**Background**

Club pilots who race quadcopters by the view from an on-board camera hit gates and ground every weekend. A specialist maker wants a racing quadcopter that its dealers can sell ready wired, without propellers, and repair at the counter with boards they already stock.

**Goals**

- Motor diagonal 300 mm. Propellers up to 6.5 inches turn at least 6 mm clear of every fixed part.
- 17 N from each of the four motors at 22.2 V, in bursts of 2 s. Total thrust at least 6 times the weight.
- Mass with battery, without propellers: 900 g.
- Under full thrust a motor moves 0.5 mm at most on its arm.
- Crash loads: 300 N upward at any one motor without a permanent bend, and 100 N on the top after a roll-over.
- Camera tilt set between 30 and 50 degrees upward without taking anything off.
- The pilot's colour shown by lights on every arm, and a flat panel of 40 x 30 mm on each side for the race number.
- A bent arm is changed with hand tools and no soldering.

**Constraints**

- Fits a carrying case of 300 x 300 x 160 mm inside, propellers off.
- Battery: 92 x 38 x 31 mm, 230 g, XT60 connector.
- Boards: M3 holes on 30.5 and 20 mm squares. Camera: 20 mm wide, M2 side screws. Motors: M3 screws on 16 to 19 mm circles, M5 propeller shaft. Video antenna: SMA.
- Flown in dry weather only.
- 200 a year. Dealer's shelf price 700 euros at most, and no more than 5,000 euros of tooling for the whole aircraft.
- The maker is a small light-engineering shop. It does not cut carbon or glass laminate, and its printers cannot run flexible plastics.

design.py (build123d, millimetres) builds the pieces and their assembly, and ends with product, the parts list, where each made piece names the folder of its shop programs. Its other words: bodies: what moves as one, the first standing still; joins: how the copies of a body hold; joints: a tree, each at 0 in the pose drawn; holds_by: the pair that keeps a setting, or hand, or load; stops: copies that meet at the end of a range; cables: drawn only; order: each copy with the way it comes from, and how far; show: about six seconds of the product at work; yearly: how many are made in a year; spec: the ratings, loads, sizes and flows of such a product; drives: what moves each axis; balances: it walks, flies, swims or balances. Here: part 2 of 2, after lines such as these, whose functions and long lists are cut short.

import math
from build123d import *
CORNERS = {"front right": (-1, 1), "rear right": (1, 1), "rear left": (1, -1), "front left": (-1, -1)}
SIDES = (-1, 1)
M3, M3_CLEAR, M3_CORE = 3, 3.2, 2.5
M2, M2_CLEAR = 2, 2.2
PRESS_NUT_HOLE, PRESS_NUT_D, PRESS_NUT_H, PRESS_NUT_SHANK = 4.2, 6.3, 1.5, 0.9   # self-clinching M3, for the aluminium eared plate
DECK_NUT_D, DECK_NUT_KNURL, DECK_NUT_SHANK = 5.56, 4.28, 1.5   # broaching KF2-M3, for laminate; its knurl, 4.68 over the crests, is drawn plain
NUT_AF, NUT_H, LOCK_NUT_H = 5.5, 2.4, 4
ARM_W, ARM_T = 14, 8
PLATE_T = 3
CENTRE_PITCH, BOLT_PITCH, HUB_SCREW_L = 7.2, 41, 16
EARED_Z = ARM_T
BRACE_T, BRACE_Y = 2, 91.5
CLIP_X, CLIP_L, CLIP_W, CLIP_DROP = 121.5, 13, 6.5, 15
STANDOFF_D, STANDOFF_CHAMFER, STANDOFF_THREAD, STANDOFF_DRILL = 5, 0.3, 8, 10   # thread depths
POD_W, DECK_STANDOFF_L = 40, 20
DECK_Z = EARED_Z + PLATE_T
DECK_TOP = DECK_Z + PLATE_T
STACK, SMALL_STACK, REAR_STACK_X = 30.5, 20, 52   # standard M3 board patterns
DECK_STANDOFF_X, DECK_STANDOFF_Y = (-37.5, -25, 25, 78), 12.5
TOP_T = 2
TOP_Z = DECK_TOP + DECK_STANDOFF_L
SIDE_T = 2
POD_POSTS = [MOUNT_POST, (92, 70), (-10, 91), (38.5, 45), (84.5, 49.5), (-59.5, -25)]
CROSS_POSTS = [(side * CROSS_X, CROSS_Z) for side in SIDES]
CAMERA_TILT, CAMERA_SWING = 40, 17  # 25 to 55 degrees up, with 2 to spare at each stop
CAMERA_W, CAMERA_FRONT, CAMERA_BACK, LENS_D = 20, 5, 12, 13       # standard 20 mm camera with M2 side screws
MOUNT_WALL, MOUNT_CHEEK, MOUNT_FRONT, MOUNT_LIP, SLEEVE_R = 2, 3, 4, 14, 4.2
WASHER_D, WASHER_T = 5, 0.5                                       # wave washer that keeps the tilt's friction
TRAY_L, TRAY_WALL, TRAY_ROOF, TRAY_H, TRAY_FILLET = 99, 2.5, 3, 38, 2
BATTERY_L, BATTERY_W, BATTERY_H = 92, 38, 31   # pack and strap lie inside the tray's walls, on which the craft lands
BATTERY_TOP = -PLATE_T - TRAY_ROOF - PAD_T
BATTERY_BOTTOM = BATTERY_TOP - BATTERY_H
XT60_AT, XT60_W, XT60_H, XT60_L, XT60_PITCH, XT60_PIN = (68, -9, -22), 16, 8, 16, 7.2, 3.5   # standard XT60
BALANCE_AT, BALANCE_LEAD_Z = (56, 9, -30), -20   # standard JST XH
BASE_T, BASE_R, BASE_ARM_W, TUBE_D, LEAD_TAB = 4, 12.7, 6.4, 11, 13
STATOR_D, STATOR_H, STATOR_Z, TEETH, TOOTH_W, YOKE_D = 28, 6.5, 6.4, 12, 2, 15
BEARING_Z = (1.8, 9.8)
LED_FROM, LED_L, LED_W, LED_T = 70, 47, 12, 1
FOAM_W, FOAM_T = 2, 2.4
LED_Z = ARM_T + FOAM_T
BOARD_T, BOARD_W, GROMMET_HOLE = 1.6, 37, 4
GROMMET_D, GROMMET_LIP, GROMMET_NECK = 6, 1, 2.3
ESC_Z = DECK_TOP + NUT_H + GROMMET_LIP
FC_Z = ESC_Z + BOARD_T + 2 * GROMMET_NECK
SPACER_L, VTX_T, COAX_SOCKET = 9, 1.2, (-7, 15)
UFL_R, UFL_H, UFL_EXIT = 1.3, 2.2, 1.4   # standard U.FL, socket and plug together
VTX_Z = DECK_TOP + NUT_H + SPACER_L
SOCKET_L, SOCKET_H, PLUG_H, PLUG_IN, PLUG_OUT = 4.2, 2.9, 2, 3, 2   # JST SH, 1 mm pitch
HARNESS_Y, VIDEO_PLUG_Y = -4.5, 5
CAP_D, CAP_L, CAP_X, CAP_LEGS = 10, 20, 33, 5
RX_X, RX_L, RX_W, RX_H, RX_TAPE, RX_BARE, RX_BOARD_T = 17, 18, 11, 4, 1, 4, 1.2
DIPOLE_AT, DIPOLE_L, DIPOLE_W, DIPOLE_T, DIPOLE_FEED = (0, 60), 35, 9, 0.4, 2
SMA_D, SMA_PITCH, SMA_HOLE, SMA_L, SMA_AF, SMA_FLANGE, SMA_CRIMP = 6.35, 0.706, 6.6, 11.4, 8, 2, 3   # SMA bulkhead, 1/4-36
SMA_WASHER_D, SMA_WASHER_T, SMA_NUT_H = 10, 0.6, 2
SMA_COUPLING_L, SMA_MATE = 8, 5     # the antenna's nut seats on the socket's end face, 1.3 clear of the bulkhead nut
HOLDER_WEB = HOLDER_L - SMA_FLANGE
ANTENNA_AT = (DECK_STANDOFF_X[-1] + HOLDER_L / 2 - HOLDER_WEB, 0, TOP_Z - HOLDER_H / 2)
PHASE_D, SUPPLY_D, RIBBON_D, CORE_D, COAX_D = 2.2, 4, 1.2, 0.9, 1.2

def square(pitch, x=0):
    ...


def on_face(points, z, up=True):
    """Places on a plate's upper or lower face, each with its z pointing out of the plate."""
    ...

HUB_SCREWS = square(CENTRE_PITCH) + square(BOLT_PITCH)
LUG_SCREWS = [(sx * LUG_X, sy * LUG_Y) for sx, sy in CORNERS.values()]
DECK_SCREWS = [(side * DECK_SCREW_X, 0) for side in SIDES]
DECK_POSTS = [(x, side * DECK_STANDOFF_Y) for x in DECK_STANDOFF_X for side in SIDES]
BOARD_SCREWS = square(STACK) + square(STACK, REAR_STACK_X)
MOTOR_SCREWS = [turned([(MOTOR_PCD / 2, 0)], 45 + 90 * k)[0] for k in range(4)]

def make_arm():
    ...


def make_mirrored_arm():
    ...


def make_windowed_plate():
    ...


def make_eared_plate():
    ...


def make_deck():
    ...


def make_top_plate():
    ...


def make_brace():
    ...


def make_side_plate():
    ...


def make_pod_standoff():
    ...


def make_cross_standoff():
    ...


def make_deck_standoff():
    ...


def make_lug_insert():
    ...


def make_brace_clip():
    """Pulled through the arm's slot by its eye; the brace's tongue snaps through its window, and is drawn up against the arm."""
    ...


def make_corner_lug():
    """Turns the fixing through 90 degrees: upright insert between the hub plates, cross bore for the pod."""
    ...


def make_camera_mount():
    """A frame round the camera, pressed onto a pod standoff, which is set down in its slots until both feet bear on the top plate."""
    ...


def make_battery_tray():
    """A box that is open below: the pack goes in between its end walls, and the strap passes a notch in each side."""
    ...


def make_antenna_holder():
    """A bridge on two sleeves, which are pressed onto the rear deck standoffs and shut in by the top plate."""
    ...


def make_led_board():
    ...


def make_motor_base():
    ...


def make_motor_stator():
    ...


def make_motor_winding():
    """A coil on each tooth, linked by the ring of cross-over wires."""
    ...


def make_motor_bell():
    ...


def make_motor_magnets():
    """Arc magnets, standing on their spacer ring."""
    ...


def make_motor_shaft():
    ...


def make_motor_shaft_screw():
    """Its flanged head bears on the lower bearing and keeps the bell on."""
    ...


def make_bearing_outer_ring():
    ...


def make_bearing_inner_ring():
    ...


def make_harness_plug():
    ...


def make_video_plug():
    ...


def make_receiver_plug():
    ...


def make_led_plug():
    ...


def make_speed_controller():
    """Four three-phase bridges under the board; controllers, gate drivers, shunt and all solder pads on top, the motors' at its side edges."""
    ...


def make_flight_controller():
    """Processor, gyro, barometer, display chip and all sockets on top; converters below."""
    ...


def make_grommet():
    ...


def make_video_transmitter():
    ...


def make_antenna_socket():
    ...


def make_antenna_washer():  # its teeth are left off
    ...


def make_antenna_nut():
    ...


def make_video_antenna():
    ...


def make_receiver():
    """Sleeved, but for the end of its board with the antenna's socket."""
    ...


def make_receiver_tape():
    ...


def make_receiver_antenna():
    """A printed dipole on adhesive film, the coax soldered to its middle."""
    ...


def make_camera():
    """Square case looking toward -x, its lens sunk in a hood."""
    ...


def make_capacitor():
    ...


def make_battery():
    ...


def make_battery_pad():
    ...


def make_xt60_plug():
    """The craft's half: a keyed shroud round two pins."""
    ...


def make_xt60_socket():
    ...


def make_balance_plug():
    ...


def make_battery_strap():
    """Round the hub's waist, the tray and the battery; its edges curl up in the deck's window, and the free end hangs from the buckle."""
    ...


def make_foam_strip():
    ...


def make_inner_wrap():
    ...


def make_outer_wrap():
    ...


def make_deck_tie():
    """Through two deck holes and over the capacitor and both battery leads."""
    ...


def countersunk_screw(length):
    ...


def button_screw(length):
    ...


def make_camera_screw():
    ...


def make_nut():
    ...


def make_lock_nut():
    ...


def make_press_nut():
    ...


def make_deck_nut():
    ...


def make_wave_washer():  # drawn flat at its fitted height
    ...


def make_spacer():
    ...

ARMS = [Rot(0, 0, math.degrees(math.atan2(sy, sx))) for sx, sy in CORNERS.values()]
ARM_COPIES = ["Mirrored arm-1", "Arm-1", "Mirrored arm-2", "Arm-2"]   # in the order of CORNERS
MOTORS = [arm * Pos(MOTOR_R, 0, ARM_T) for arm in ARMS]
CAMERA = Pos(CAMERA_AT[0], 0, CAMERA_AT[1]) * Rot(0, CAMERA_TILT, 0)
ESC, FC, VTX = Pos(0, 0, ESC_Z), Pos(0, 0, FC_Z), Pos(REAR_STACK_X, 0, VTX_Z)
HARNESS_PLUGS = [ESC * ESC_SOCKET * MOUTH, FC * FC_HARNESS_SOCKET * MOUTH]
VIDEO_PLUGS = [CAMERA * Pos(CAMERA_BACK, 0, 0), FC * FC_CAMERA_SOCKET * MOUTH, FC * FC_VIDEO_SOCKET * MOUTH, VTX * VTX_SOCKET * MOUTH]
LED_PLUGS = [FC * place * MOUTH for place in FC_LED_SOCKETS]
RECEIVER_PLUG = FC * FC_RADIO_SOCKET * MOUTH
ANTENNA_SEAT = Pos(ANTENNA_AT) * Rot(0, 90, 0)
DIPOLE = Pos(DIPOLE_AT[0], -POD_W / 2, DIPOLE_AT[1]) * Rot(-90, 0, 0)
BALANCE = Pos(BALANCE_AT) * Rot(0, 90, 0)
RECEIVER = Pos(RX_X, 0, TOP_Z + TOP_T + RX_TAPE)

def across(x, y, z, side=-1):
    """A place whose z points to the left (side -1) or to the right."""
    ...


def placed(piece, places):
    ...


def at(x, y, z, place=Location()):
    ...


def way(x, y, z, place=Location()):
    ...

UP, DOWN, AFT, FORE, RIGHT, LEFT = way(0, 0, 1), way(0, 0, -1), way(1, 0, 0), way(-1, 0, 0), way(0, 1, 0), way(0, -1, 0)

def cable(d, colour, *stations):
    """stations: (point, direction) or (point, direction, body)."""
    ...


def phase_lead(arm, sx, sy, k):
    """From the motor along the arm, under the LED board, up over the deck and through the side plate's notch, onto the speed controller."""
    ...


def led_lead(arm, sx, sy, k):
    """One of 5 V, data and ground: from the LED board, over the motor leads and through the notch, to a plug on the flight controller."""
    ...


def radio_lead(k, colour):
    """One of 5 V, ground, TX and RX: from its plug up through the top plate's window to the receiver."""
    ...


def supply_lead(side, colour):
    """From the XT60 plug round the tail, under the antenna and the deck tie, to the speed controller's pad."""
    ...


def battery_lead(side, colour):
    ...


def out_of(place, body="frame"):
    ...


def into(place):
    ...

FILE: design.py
CABLES = [
    *[phase_lead(arm, sx, sy, k) for arm, (sx, sy) in zip(ARMS, CORNERS.values()) for k in range(3)],
    *[led_lead(arm, sx, sy, k) for arm, (sx, sy) in zip(ARMS, CORNERS.values()) for k in (-1, 0, 1)],
    *[radio_lead(k, colour) for k, colour in enumerate(("red", "black", "white", "yellow"))],
    *[lead(side, colour) for lead in (battery_lead, supply_lead) for side, colour in ((-1, "red"), (1, "black"))],
    cable(1, "white", out_of(HARNESS_PLUGS[0]), (at(-27.5, HARNESS_Y, 19.3), FORE), (at(-31.8, HARNESS_Y, 23.5), UP), (at(-27.5, HARNESS_Y, 27.7), AFT),
          into(HARNESS_PLUGS[1])),
    # The camera's lead, 90 long, lies in a loop in the nose: it reaches the camera while this is held in front of the pod
    cable(RIBBON_D, "black", out_of(VIDEO_PLUGS[0], "camera"), (at(-35.5, -1, 27), DOWN), (at(-43, -6, 19), FORE), (at(-56, -6, 19), FORE), (at(-62, 0, 19), RIGHT),
          (at(-56, 6, 19), AFT), into(VIDEO_PLUGS[1])),
    cable(RIBBON_D, "yellow", out_of(VIDEO_PLUGS[2]), (at(REAR_STACK_X / 2, 0, (FC_Z + BOARD_T + VTX_Z + VTX_T + SOCKET_H) / 2), way(0.1, -1, 0.1)), into(VIDEO_PLUGS[3])),
    cable(RIBBON_D, "white", (at(BATTERY_L / 2, BALANCE_AT[1], BALANCE_LEAD_Z), AFT), (at(*BALANCE_AT), DOWN)),
    cable(COAX_D, "black", (at(COAX_SOCKET[0] + UFL_R, COAX_SOCKET[1], VTX_T + UFL_EXIT, VTX), AFT), (at(11.6, 12.9, VTX_T + UFL_EXIT, VTX), way(1, -1.2, 0)),
          (at(14, 5.5, VTX_T + UFL_EXIT, VTX), way(0.15, -1, 0)), (at(-SMA_FLANGE - SMA_CRIMP, 0, 0, Pos(ANTENNA_AT)), AFT)),
    cable(COAX_D, "black", (at((RX_L - RX_BARE) / 2 + UFL_R, 0, RX_BOARD_T + UFL_EXIT, RECEIVER), AFT), (at(32, -6, 41), way(0, -1, 0.3)), (at(22, -14, 43), FORE),
          (at(0, DIPOLE_FEED, DIPOLE_FEED - COAX_D / 2, DIPOLE), UP)),
]


# ---- Order of assembly
def copies(name, *numbers):
    return [f"{name}-{n}" for n in numbers]


def every(name, count):
    return copies(name, *range(1, count + 1))


def put(names, direction=None, travel=30):
    return {"put": names, "from": direction, "travel": travel} if direction else {"put": names}


def lowered(names, side, push):
    """Comes down between the side plates, and is then pushed home sideways."""
    return {"put": names, "path": [[push * v for v in side], [POD_DEPTH * v for v in UP]]}


def pod_screws(side, *posts):
    """The screws of one side plate; posts count through POD_POSTS, then CROSS_POSTS."""
    return put([f"Button screw-{(11 if side == LEFT else 19) + n - 1}" for n in posts], side)


def wound(names, how):
    return {"put": names, "in_place": how}


POD_DEPTH = 90                      # from the deck to above the pod's peak
MOTOR_FIXED = ["Motor base", "Motor stator", "Motor winding"]
MOTOR_TURNING = ["Motor bell", "Motor magnets", "Motor shaft", "Motor shaft screw"]


def rotor(n):
    return [f"{name}-{n}" for name in MOTOR_TURNING] + copies("Bearing inner ring", 2 * n - 1, 2 * n)


def motor(n):
    return [f"{name}-{n}" for name in MOTOR_FIXED] + copies("Bearing outer ring", 2 * n - 1, 2 * n) + rotor(n)


def braced_pair(name, brace, front, rear):
    arms = [{"group": f"clipped arm {n}", "steps": [put([ARM_COPIES[n - 1]]), put([f"Brace clip-{n}"], UP)]} for n in (front, rear)]
    return [*arms, {"group": name, "steps": [put([brace]), put([f"@clipped arm {front}"], FORE, 140), put([f"@clipped arm {rear}"], AFT, 140)]}]


def lug_pair(name, post, right, left):
    lugs = [{"group": f"lug {n}", "steps": [put([f"Corner lug-{n}"]), put([f"Lug insert-{n}"], UP)]} for n in (right, left)]
    return [*lugs, {"group": name, "steps": [put([post]), put([f"@lug {right}"], RIGHT), put([f"@lug {left}"], LEFT)]}]


ORDER = [
    *braced_pair("right arms", "Brace-2", 1, 2),
    *braced_pair("left arms", "Brace-1", 4, 3),
    *lug_pair("front lugs", "Cross standoff-1", 1, 4),
    *lug_pair("rear lugs", "Cross standoff-2", 2, 3),
    {"group": "eared plate", "steps": [put(["Eared plate-1"]), put(every("Press nut", 8), UP)]},
    {"group": "deck", "steps": [put(["Deck-1"]), put(every("Deck nut", 2), UP), put(every("Deck standoff", 8), UP), put(every("Standoff screw", 8), DOWN),
                                put(every("Board screw", 8), DOWN), put(every("Nut", 8), UP)]},
    {"group": "camera", "steps": [put(["Camera mount-1"]), put(["Camera-1"], way(-1, 0, 0, CAMERA)),
                                  put(["Wave washer-1"], LEFT), put(["Camera screw-1"], LEFT), put(["Wave washer-2"], RIGHT), put(["Camera screw-2"], RIGHT),
                                  put(["Video plug-1"], way(1, 0, 0, CAMERA), 8), put(["Pod standoff-1"], LEFT, 45)]},
    {"group": "speed controller", "steps": [put(["Speed controller-1"]), put(copies("Grommet", 1, 2, 3, 4), UP, 8)]},
    {"group": "flight controller", "steps": [put(["Flight controller-1"]), put(copies("Grommet", 5, 6, 7, 8), DOWN, 8)]},
    {"group": "antenna holder", "steps": [put(["Antenna holder-1"]), put(["Antenna socket-1"], FORE), put(["Antenna washer-1"], AFT), put(["Antenna nut-1"], AFT)]},
    # The side plates are screwed to the lugs before there are arms in the driver's way, and stay on for every job on the electronics
    {"group": "pod", "steps": [put(["@eared plate"]), put(["@front lugs"], DOWN), put(["@rear lugs"], DOWN), put(every("Lug screw", 4), UP),
                               put(["@deck"], UP), put(copies("Button screw", 1, 2), DOWN),
                               put(["Side plate-2"], RIGHT), pod_screws(RIGHT, 7, 8), put(copies("Pod standoff", 2, 6), LEFT, 50), pod_screws(RIGHT, 2, 6),
                               put(["Side plate-1"], LEFT), pod_screws(LEFT, 2, 6, 7, 8)]},
    # The hub is closed on a jig: a nest for the windowed plate, open below for the driver, and four level posts with a pin for each arm's shaft hole
    put(["Windowed plate-1"]),
    put(["@right arms"], UP, 50),
    put(["@left arms"], UP, 50),
    put(["@pod"], UP, 60),
    put(every("Hub screw", 8), DOWN),
    *[put(motor(n), UP) for n in range(1, 5)],
    put(every("Motor screw", 16), DOWN),
    put(["@speed controller"], UP, POD_DEPTH),   # the motor leads are then soldered to it from above
    put(["Harness plug-1"], FORE, 4),
    put(["Capacitor-1"], UP, POD_DEPTH),
    wound(["Deck tie-1"], "tied"),
    put(every("Foam strip", 8), UP),
    put(every("LED board", 4), UP),
    wound(every("Inner wrap", 4) + every("Outer wrap", 4), "wound"),
    put(["@flight controller"], UP, POD_DEPTH),
    put(["Harness plug-2", "Video plug-2"], FORE, 4),
    put(["Video plug-3"], AFT, 4),
    lowered(copies("LED plug", 1, 2), RIGHT, 4),
    lowered(copies("LED plug", 3, 4), LEFT, 4),
    put(every("Spacer", 4), UP, POD_DEPTH),
    put(["Video transmitter-1"], UP, POD_DEPTH),
    put(["Video plug-4"], FORE, 4),
    put(every("Lock nut", 8), UP, POD_DEPTH),
    put(["@antenna holder"], UP, POD_DEPTH),
    put(["Top plate-1"], UP, POD_DEPTH),
    put(copies("Button screw", *range(3, 11)), UP, POD_DEPTH),
    put(["Receiver tape-1"], UP, POD_DEPTH),
    put(["Receiver-1"], UP, POD_DEPTH),
    put(["Receiver plug-1"], UP, POD_DEPTH),
    lowered(["Receiver antenna-1"], RIGHT, 5),   # its coax is then pressed onto the receiver from above
    put(["@camera"], FORE, 55),                  # plugged in front of the nose, and held down on its feet while its two screws are tightened
    put(copies("Pod standoff", 3, 4), UP, POD_DEPTH),
    put(["Pod standoff-5"], AFT),
    pod_screws(RIGHT, 1, 3, 4, 5),
    pod_screws(LEFT, 1, 3, 4, 5),
    put(["Video antenna-1"], AFT),
    put(["Battery tray-1"], DOWN, 45),
    put(every("Tray screw", 4), DOWN, 45),
    put(["Battery pad-1"], DOWN, 45),
    put(["Battery-1"], DOWN, 40),
    wound(["Battery strap-1"], "threaded"),
    put(["XT60 socket-1", "Balance plug-1"], DOWN),   # both come on the battery's own leads
    put(["XT60 plug-1"], AFT),                        # soldered to its leads with the speed controller, and only plugged in here
]

if __name__ == "__main__":
    button = button_screw(8)
    stack, posts = square(STACK), POD_POSTS + CROSS_POSTS
    pod_face, tray_z = POD_W / 2 + SIDE_T, -PLATE_T - TRAY_ROOF
    cheeks = [CAMERA * across(0, side * (CAMERA_W / 2 + MOUNT_CHEEK), 0, side) for side in SIDES]
    bearings = [m * Pos(0, 0, z) for m in MOTORS for z in BEARING_Z]
    assembly = Compound(children=[
        *placed(make_windowed_plate(), [Pos(0, 0, -PLATE_T)]),  # Windowed plate
        *placed(make_arm(), ARMS[1::2]),  # Arm
        *placed(make_mirrored_arm(), ARMS[::2]),  # Mirrored arm
        *placed(make_eared_plate(), [Pos(0, 0, EARED_Z)]),  # Eared plate
        *placed(make_brace(), [across(0, side * BRACE_Y + BRACE_T / 2, 0) for side in SIDES]),  # Brace
        *placed(make_brace_clip(), [Pos(sx * CLIP_X, sy * BRACE_Y) for sx, sy in CORNERS.values()]),  # Brace clip
        *placed(make_corner_lug(), [Pos(x, y) * Rot(0, 0, 180 * (x < 0)) for x, y in LUG_SCREWS]),  # Corner lug
        *placed(make_lug_insert(), on_face(LUG_SCREWS, 0)),  # Lug insert
        *placed(make_cross_standoff(), [across(x, POD_W / 2, z) for x, z in CROSS_POSTS]),  # Cross standoff
        *placed(make_deck(), [Pos(0, 0, DECK_Z)]),  # Deck
        *placed(make_deck_standoff(), on_face(DECK_POSTS, DECK_TOP)),  # Deck standoff
        *placed(make_top_plate(), [Pos(0, 0, TOP_Z)]),  # Top plate
        *placed(make_side_plate(), [across(0, y, 0) for y in (-POD_W / 2, pod_face)]),  # Side plate
        *placed(make_pod_standoff(), [across(x, POD_W / 2, z) for x, z in POD_POSTS]),  # Pod standoff
        *placed(make_camera_mount(), [CAMERA]),  # Camera mount
        *placed(make_battery_tray(), [Pos(0, 0, -PLATE_T)]),  # Battery tray
        *placed(make_antenna_holder(), [Pos(DECK_STANDOFF_X[-1], 0, TOP_Z)]),  # Antenna holder
        *placed(make_led_board(), [a * Pos(LED_FROM, 0, LED_Z) for a in ARMS]),  # LED board
        *placed(make_foam_strip(), [a * Pos(LED_FROM + LED_L / 2, side * (LED_W - FOAM_W) / 2, ARM_T) for a in ARMS for side in SIDES]),  # Foam strip
        *placed(make_inner_wrap(), ARMS),  # Inner wrap
        *placed(make_outer_wrap(), ARMS),  # Outer wrap
        *placed(make_motor_base(), MOTORS),  # Motor base
        *placed(make_motor_stator(), MOTORS),  # Motor stator
        *placed(make_motor_winding(), MOTORS),  # Motor winding
        *placed(make_motor_bell(), MOTORS),  # Motor bell
        *placed(make_motor_magnets(), MOTORS),  # Motor magnets
        *placed(make_motor_shaft(), MOTORS),  # Motor shaft
        *placed(make_motor_shaft_screw(), MOTORS),  # Motor shaft screw
        *placed(make_bearing_outer_ring(), bearings),  # Bearing outer ring
        *placed(make_bearing_inner_ring(), bearings),  # Bearing inner ring
        *placed(make_speed_controller(), [ESC]),  # Speed controller
        *placed(make_flight_controller(), [FC]),  # Flight controller
        *placed(make_grommet(), on_face(stack, ESC_Z) + on_face(stack, FC_Z + BOARD_T, up=False)),  # Grommet
        *placed(make_capacitor(), [Pos(CAP_X, 0, DECK_TOP + CAP_D / 2)]),  # Capacitor
        *placed(make_deck_tie(), [Pos(REAR_STACK_X - SMALL_STACK / 2, 0, 0)]),  # Deck tie
        *placed(make_video_transmitter(), [VTX]),  # Video transmitter
        *placed(make_spacer(), on_face(square(STACK, REAR_STACK_X), DECK_TOP + NUT_H)),  # Spacer
        *placed(make_antenna_socket(), [Pos(ANTENNA_AT)]),  # Antenna socket
        *placed(make_antenna_washer(), [ANTENNA_SEAT * Pos(0, 0, HOLDER_WEB)]),  # Antenna washer
        *placed(make_antenna_nut(), [ANTENNA_SEAT * Pos(0, 0, HOLDER_WEB + SMA_WASHER_T)]),  # Antenna nut
        *placed(make_video_antenna(), [Pos(ANTENNA_AT) * Pos(SMA_L - SMA_MATE, 0, 0)]),  # Video antenna
        *placed(make_receiver(), [RECEIVER]),  # Receiver
        *placed(make_receiver_tape(), [RECEIVER * Pos(0, 0, -RX_TAPE)]),  # Receiver tape
        *placed(make_receiver_antenna(), [DIPOLE]),  # Receiver antenna
        *placed(make_camera(), [CAMERA]),  # Camera
        *placed(make_harness_plug(), HARNESS_PLUGS),  # Harness plug
        *placed(make_video_plug(), VIDEO_PLUGS),  # Video plug
        *placed(make_receiver_plug(), [RECEIVER_PLUG]),  # Receiver plug
        *placed(make_led_plug(), LED_PLUGS),  # LED plug
        *placed(make_battery(), [Pos(0, 0, BATTERY_BOTTOM)]),  # Battery
        *placed(make_battery_pad(), [Pos(0, 0, BATTERY_TOP)]),  # Battery pad
        *placed(make_battery_strap(), [Location()]),  # Battery strap
        *placed(make_balance_plug(), [BALANCE]),  # Balance plug
        *placed(make_xt60_socket(), [Pos(XT60_AT)]),  # XT60 socket
        *placed(make_xt60_plug(), [Pos(XT60_AT)]),  # XT60 plug
        *placed(countersunk_screw(HUB_SCREW_L), on_face(HUB_SCREWS, -PLATE_T, up=False)),  # Hub screw
        *placed(countersunk_screw(6), on_face(LUG_SCREWS, DECK_Z)),  # Lug screw
        *placed(countersunk_screw(10), on_face(LUG_SCREWS, tray_z, up=False)),  # Tray screw
        *placed(countersunk_screw(8), on_face(DECK_POSTS, DECK_Z, up=False)),  # Standoff screw
        *placed(countersunk_screw(20), on_face(BOARD_SCREWS, DECK_Z, up=False)),  # Board screw
        *placed(button, on_face(DECK_SCREWS, EARED_Z, up=False) + on_face(DECK_POSTS, TOP_Z + TOP_T)),  # Button screw
        *placed(button, [across(x, side * pod_face, z, side) for side in SIDES for x, z in posts]),  # Button screw
        *placed(button_screw(12), [m * place for m in MOTORS for place in on_face(MOTOR_SCREWS, -ARM_T, up=False)]),  # Motor screw
        *placed(make_wave_washer(), cheeks),  # Wave washer
        *placed(make_camera_screw(), [cheek * Pos(0, 0, WASHER_T) for cheek in cheeks]),  # Camera screw
        *placed(make_press_nut(), on_face(HUB_SCREWS, DECK_Z)),  # Press nut
        *placed(make_deck_nut(), on_face(DECK_SCREWS, DECK_TOP)),  # Deck nut
        *placed(make_nut(), on_face(BOARD_SCREWS, DECK_TOP)),  # Nut
        *placed(make_lock_nut(), on_face(stack, FC_Z + BOARD_T + GROMMET_LIP) + on_face(square(STACK, REAR_STACK_X), VTX_Z + VTX_T)),  # Lock nut
    ])

LAMINATE, PRINT, ELASTOMER = "phenolic laminate", "PA12", "TPU"
ALUMINIUM, HARD_ALUMINIUM = "aluminium 6061-T6", "aluminium 7075-T6"
CARBON, GREEN = "#26282b plastic", "#5fd687 plastic"
MOTOR = "brushless outrunner motor 2806.5 1300 KV 22.2 V 35 A, 12 teeth, 14 magnets, two 684ZZ bearings, M5 propeller shaft"
KV, VOLTS, RATED_AMPS, PEAK_AMPS = 1300, 22.2, 15, 35
# Propellers up to 6.5 inches clear the pod by 7 or more; 7-inch ones would pass the notch under the fins by only 0.9
THRUST = 17                         # newtons a motor at peak current: 22,000 rpm with a three-bladed 6.5-inch propeller
TORQUE_PER_AMP = 60 / (2 * math.pi * KV)


def bought(name, finish, material, grams, **more):
    return {"bought": name, "finish": finish, "material": material, "grams": grams, **more}


def tapped(d, pitch, start, end, male=False):
    return {"male": male, "d": d, "pitch": pitch, "from": list(start), "to": list(end)}


def standoff_piece(folder, length, finish):
    depth = min(STANDOFF_THREAD, length)
    ends = [((0, 0, 0), (0, 0, depth)), ((0, 0, length), (0, 0, length - depth))]
    return {"folder": folder, "material": ALUMINIUM, "finish": finish, "threads": [tapped(M3, 0.5, *end) for end in ends[:1 + (length > depth)]]}


product = {
    "name": "Braced FPV racing quadcopter",
    "yearly": 200,
    "pieces": {
        "Arm": {"folder": "arm", "material": HARD_ALUMINIUM, "finish": "black anodised"},
        "Mirrored arm": {"folder": "mirrored_arm", "material": HARD_ALUMINIUM, "finish": "black anodised"},
        "Brace": {"folder": "brace", "material": HARD_ALUMINIUM, "finish": "black anodised"},
        "Windowed plate": {"folder": "windowed_plate", "material": ALUMINIUM, "finish": "black anodised"},
        "Eared plate": {"folder": "eared_plate", "material": ALUMINIUM, "finish": "black anodised"},
        "Deck": {"folder": "deck", "material": LAMINATE, "finish": CARBON},
        "Top plate": {"folder": "top_plate", "material": LAMINATE, "finish": CARBON},
        "Side plate": {"folder": "side_plate", "material": LAMINATE, "finish": GREEN},
        "Pod standoff": standoff_piece("pod_standoff", POD_W, "black anodised"),
        "Cross standoff": standoff_piece("cross_standoff", POD_W, "gold anodised"),
        "Deck standoff": standoff_piece("deck_standoff", DECK_STANDOFF_L, "gold anodised"),
        "Lug insert": standoff_piece("lug_insert", ARM_T, "gold anodised"),
        "Brace clip": {"folder": "brace_clip", "material": ELASTOMER, "finish": "#38875c plastic"},
        "Corner lug": {"folder": "corner_lug", "material": ELASTOMER, "finish": GREEN},
        "Camera mount": {"folder": "camera_mount", "material": PRINT, "finish": GREEN},
        "Battery tray": {"folder": "battery_tray", "material": PRINT, "finish": GREEN},
        "Antenna holder": {"folder": "antenna_holder", "material": PRINT, "finish": GREEN},
        "LED board": {"folder": "led_board", "material": "FR4", "finish": "black plastic"},
        "Motor base": bought(MOTOR, "black anodised", "aluminium 7075-T6", 4.5, threads=[tapped(M3, 0.5, (x, y, 0), (x, y, BASE_T)) for x, y in MOTOR_SCREWS]),
        "Motor stator": bought(MOTOR, "#55605a paint", "electrical steel M270-35A", 14),
        "Motor winding": bought(MOTOR, "copper", "copper", 9),
        "Motor bell": bought(MOTOR, "#1c1d20 paint", "aluminium 7075-T6", 10.5),
        "Motor magnets": bought(MOTOR, "nickel", "steel C45", 6.5),
        "Motor shaft": bought(MOTOR, "steel", "stainless steel 420", 3.5),
        "Motor shaft screw": bought(MOTOR, "blackened steel", "bolt steel 23MnB4", 0.4),
        "Bearing outer ring": bought(MOTOR, "steel", "bearing steel 100Cr6", 0.7),
        "Bearing inner ring": bought(MOTOR, "steel", "bearing steel 100Cr6", 0.3),
        "Speed controller": bought("four-in-one brushless speed controller board, 6S 22.2 V, 4 x 55 A, 30.5 mm", "#17181b plastic", "FR4", 14),
        "Flight controller": bought("flight controller board F7 with gyro, barometer, OSD, USB-C, converters 5 V 3 A and 9 V 2 A, 30.5 mm", "#1b2a52 plastic", "FR4", 9),
        "Grommet": bought("silicone damping grommet M3", "#d8402c rubber", "silicone", 0.1),
        "Capacitor": bought("low-ESR electrolytic capacitor 1000 uF 35 V, 10 x 20", "#20243a plastic", "aluminium 1050-H14", 2.8),
        "Video transmitter": bought("video transmitter board 5.8 GHz 400 mW, 9 V, with heat sink, 30.5 mm", "#30343a paint", "FR4", 10),
        "Antenna socket": bought("SMA bulkhead socket with U.FL lead", "gold", "brass C360", 2.5, threads=[tapped(SMA_D, SMA_PITCH, (1, 0, 0), (SMA_L, 0, 0), male=True)]),
        "Antenna washer": bought("SMA toothed lock washer 1/4", "gold", "phosphor bronze", 0.2),
        "Antenna nut": bought("SMA bulkhead nut 1/4-36", "gold", "brass C360", 0.4, threads=[tapped(SMA_D, SMA_PITCH, (0, 0, 0), (0, 0, SMA_NUT_H))]),
        "Video antenna": bought("stub antenna 5.8 GHz, SMA", "#7d9c90 plastic", "brass C360", 4, threads=[tapped(SMA_D, SMA_PITCH, (0, 0, 0), (SMA_MATE, 0, 0))]),
        "Receiver": bought("radio receiver 2.4 GHz, 5 V, in heat-shrink sleeve", "black plastic", "FR4", 1.2),
        "Receiver antenna": bought("self-adhesive film dipole antenna 2.4 GHz, 35 x 9, with U.FL lead", "black plastic", "PET", 0.8),
        "Camera": bought("FPV camera 20 mm, 5 V 0.2 A, with M2 brass inserts", "#141518 plastic", "ABS", 9,
                         threads=[tapped(M2, 0.4, (0, side * CAMERA_W / 2, 0), (0, side * (CAMERA_W / 2 - 4), 0)) for side in SIDES]),
        "Harness plug": bought("JST SH plug, 8 pins", "white plastic", "PA6", 0.1),
        "Video plug": bought("JST SH plug, 4 pins", "white plastic", "PA6", 0.05),
        "Receiver plug": bought("JST SH plug, 4 pins", "white plastic", "PA6", 0.05),
        "LED plug": bought("JST SH plug, 3 pins", "white plastic", "PA6", 0.04),
        "Battery": bought("lithium-polymer battery pack 6S 22.2 V 1500 mAh 120C, 92 x 38 x 31", "#1d1f24 plastic", "PVC", 230),
        "Balance plug": bought("JST XH plug, 7 pins, for the charger", "white plastic", "PA6", 0.5),
        "XT60 socket": bought("XT60 connector, female, 60 A", "yellow plastic", "PA6", 3.6),
        "XT60 plug": bought("XT60 connector, male, 60 A", "yellow plastic", "PA6", 3.4),
        "Battery pad": bought("self-adhesive battery pad 1.5 mm", "black rubber", "rubber", 5.3),
        "Battery strap": bought("hook-and-loop battery strap 16 x 250 with buckle", "#1a1c1e fabric", "fabric", 5),
        "Foam strip": bought("double-sided foam tape 2.4 mm", "black rubber", "foam", 0.05),
        "Receiver tape": bought("double-sided foam tape 1 mm", "black rubber", "foam", 0.05),
        "Inner wrap": bought("cloth harness tape 12 mm", "#141516 fabric", "fabric", 0.3),
        "Outer wrap": bought("cloth harness tape 7 mm", "#141516 fabric", "fabric", 0.2),
        "Deck tie": bought("cable tie 2.5 x 100", "black plastic", "PA6", 0.2, flexible=True),
        "Spacer": bought("nylon spacer 3.2 x 5 x 9", "black plastic", "PA6", 0.15),
        # Every thread but those of the lock nuts and the antenna gets medium thread locker, of a kind that spares plastics; it is no listed join
        "Hub screw": {"bought": "ISO10642 M3x16", "finish": "blackened steel"},
        "Lug screw": {"bought": "ISO10642 M3x6", "finish": "blackened steel"},
        "Tray screw": {"bought": "ISO10642 M3x10", "finish": "blackened steel"},
        "Standoff screw": {"bought": "ISO10642 M3x8", "finish": "blackened steel"},
        "Board screw": {"bought": "ISO10642 M3x20", "finish": "blackened steel"},
        "Button screw": {"bought": "ISO7380 M3x8", "finish": "blackened steel"},
        "Motor screw": {"bought": "ISO7380 M3x12", "finish": "blackened steel"},
        "Camera screw": {"bought": "ISO4762 M2x6", "finish": "blackened steel"},
        "Wave washer": bought("light wave spring washer 2.2 x 5, 60 N/mm, free height 0.9", "blackened steel", "spring steel", 0.03),
        "Press nut": {"bought": "CLINCH M3", "finish": "blackened steel"},
        "Deck nut": bought("broaching nut KF2-M3 with knurled shank, for laminate", "blackened steel", "free-cutting steel 11SMnPb30", 0.3,
                           threads=[tapped(M3, 0.5, (0, 0, -DECK_NUT_SHANK), (0, 0, PRESS_NUT_H))]),
        "Nut": {"bought": "ISO4032 M3", "finish": "blackened steel"},
        "Lock nut": {"bought": "ISO10511 M3", "finish": "blackened steel"},
    },
    "bodies": {
        "frame": [],
        **{f"{name} rotor": rotor(n) for n, name in enumerate(CORNERS, 1)},
        "camera": ["Camera-1", "Camera screw-1", "Camera screw-2", "Video plug-1"],
    },
    "joins": [
        *[[nut, "Eared plate-1", "press"] for nut in every("Press nut", 8)],
        *[[nut, "Deck-1", "press"] for nut in every("Deck nut", 2)],
        *[[f"Lug insert-{n}", f"Corner lug-{n}", "press"] for n in range(1, 5)],
        *[[f"Cross standoff-{1 + (sx > 0)}", f"Corner lug-{n}", "press"] for n, (sx, sy) in enumerate(CORNERS.values(), 1)],
        *[[f"Brace clip-{n}", arm, "press"] for n, arm in enumerate(ARM_COPIES, 1)],
        *[[f"Brace-{1 + (sy > 0)}", f"Brace clip-{n}", "snap"] for n, (sx, sy) in enumerate(CORNERS.values(), 1)],
        ["Pod standoff-1", "Camera mount-1", "press"],
        *[[post, "Antenna holder-1", "press"] for post in copies("Deck standoff", 7, 8)],
        # Tapes, pad and film antenna hold by their own adhesive, and peel off
        *[[f"Foam strip-{2 * n - k}", other, "glue"] for n, arm in enumerate(ARM_COPIES, 1) for k in (0, 1) for other in (arm, f"LED board-{n}")],
        *[[f"{tape}-{n}", other, "glue"] for n, arm in enumerate(ARM_COPIES, 1) for tape in ("Inner wrap", "Outer wrap") for other in (arm, f"LED board-{n}")],
        ["Battery pad-1", "Battery tray-1", "glue"],
        ["Battery strap-1", "Battery-1", "tie"], ["Battery strap-1", "Eared plate-1", "tie"],   # pulled through its buckle and closed by hook and loop
        ["Capacitor-1", "Speed controller-1", "solder"],
        ["Deck tie-1", "Capacitor-1", "tie"], ["Deck tie-1", "Deck-1", "tie"],
        ["Receiver tape-1", "Top plate-1", "glue"], ["Receiver tape-1", "Receiver-1", "glue"],
        ["Receiver antenna-1", "Side plate-1", "glue"],
        # Plugs hold by the spring of their contacts, and pull out by hand
        ["Harness plug-1", "Speed controller-1", "press"], ["Harness plug-2", "Flight controller-1", "press"],
        ["Video plug-1", "Camera-1", "press"], ["Video plug-2", "Flight controller-1", "press"],
        ["Video plug-3", "Flight controller-1", "press"], ["Video plug-4", "Video transmitter-1", "press"],
        *[[name, "Flight controller-1", "press"] for name in ["Receiver plug-1", *every("LED plug", 4)]],
        ["XT60 plug-1", "XT60 socket-1", "press"],
    ],
    "joints": [
        *[{"name": f"{name} rotor", "type": "hinge", "on": "frame", "moves": f"{name} rotor", "at": at(0, 0, STATOR_Z, m), "axis": UP} for name, m in zip(CORNERS, MOTORS)],
        {"name": "camera tilt", "type": "hinge", "on": "frame", "moves": "camera", "at": at(0, 0, 0, CAMERA), "axis": RIGHT,
         "range": [-CAMERA_SWING, CAMERA_SWING], "holds_by": ["Camera-1", "Camera mount-1"]},   # two wave washers press with 24 N each; screwed down flat, they lock it
    ],
    "stops": [{"joint": "camera tilt", "at": side * CAMERA_SWING, "between": ["Camera-1", "Camera mount-1"]} for side in SIDES],
    "drives": [{"joint": f"{name} rotor", "by": [f"Motor stator-{n}", f"Motor magnets-{n}"], "rated": round(TORQUE_PER_AMP * RATED_AMPS, 2),
                "peak": round(TORQUE_PER_AMP * PEAK_AMPS, 2), "speed": round(KV * VOLTS * 6, -3), "brake": False} for n, name in enumerate(CORNERS, 1)],
    "balances": True,
    # Rails
    #   22.2 V: the 6S pack (180 A) through the XT60 (60 A steady, 140 A for bursts of 3 s) and two 12 AWG leads to the speed controller and its capacitor,
    #           and on through the eight-way ribbon to the flight controller
    #   5 V 3 A: flight controller's converter, for four LED boards (0.42 A each), the camera (0.2 A) and the receiver (0.1 A)
    #   9 V 2 A: flight controller's converter, for the video transmitter (0.4 A)
    # Loads
    #   each motor, 15 A steady and 35 A peak: one 55 A bridge of the speed controller, three 18 AWG leads; the bridge brakes it and senses its back EMF
    #   speed controller: four DShot lines, current sense and telemetry in the eight-way ribbon
    #   each LED board: three cores (5 V, data, ground) from its own plug (1 A) on the flight controller
    #   camera and transmitter: a four-core ribbon each (supply, ground, video, control); receiver: four cores (5 V, ground, TX, RX); a coax to each antenna
    # Protection: like every racing pack, this one has no fuse or cut-off of its own. The speed controller limits
    #   the current by its shunt, the display warns at 3.5 V a cell, both converters limit their output, and the charger watches each cell through the balance plug
    # Stop: the radio's disarm switch or loss of link cuts all bridges; pulling the XT60 isolates the craft
    "cables": CABLES,
    "order": ORDER,
    "show": [
        {"light": True, "seconds": 0.8},
        {"move": {"camera tilt": -CAMERA_SWING}, "seconds": 0.6},
        {"move": {"camera tilt": CAMERA_SWING}, "seconds": 1},
        {"move": {f"{name} rotor": -sx * sy * 1800 for name, (sx, sy) in CORNERS.items()}, "seconds": 3.6, "steady": True},
    ],
    "spec": {"grams": 900, "volts": VOLTS, "mates": [["Deck-1", f"holes {STACK}"], ["Deck-1", f"holes {SMALL_STACK}"]],
             "loads": [{"on": f"Motor base-{n}", "newtons": THRUST, "way": UP, "at": at(0, 0, BASE_T, m)} for n, m in enumerate(MOTORS, 1)]},
}
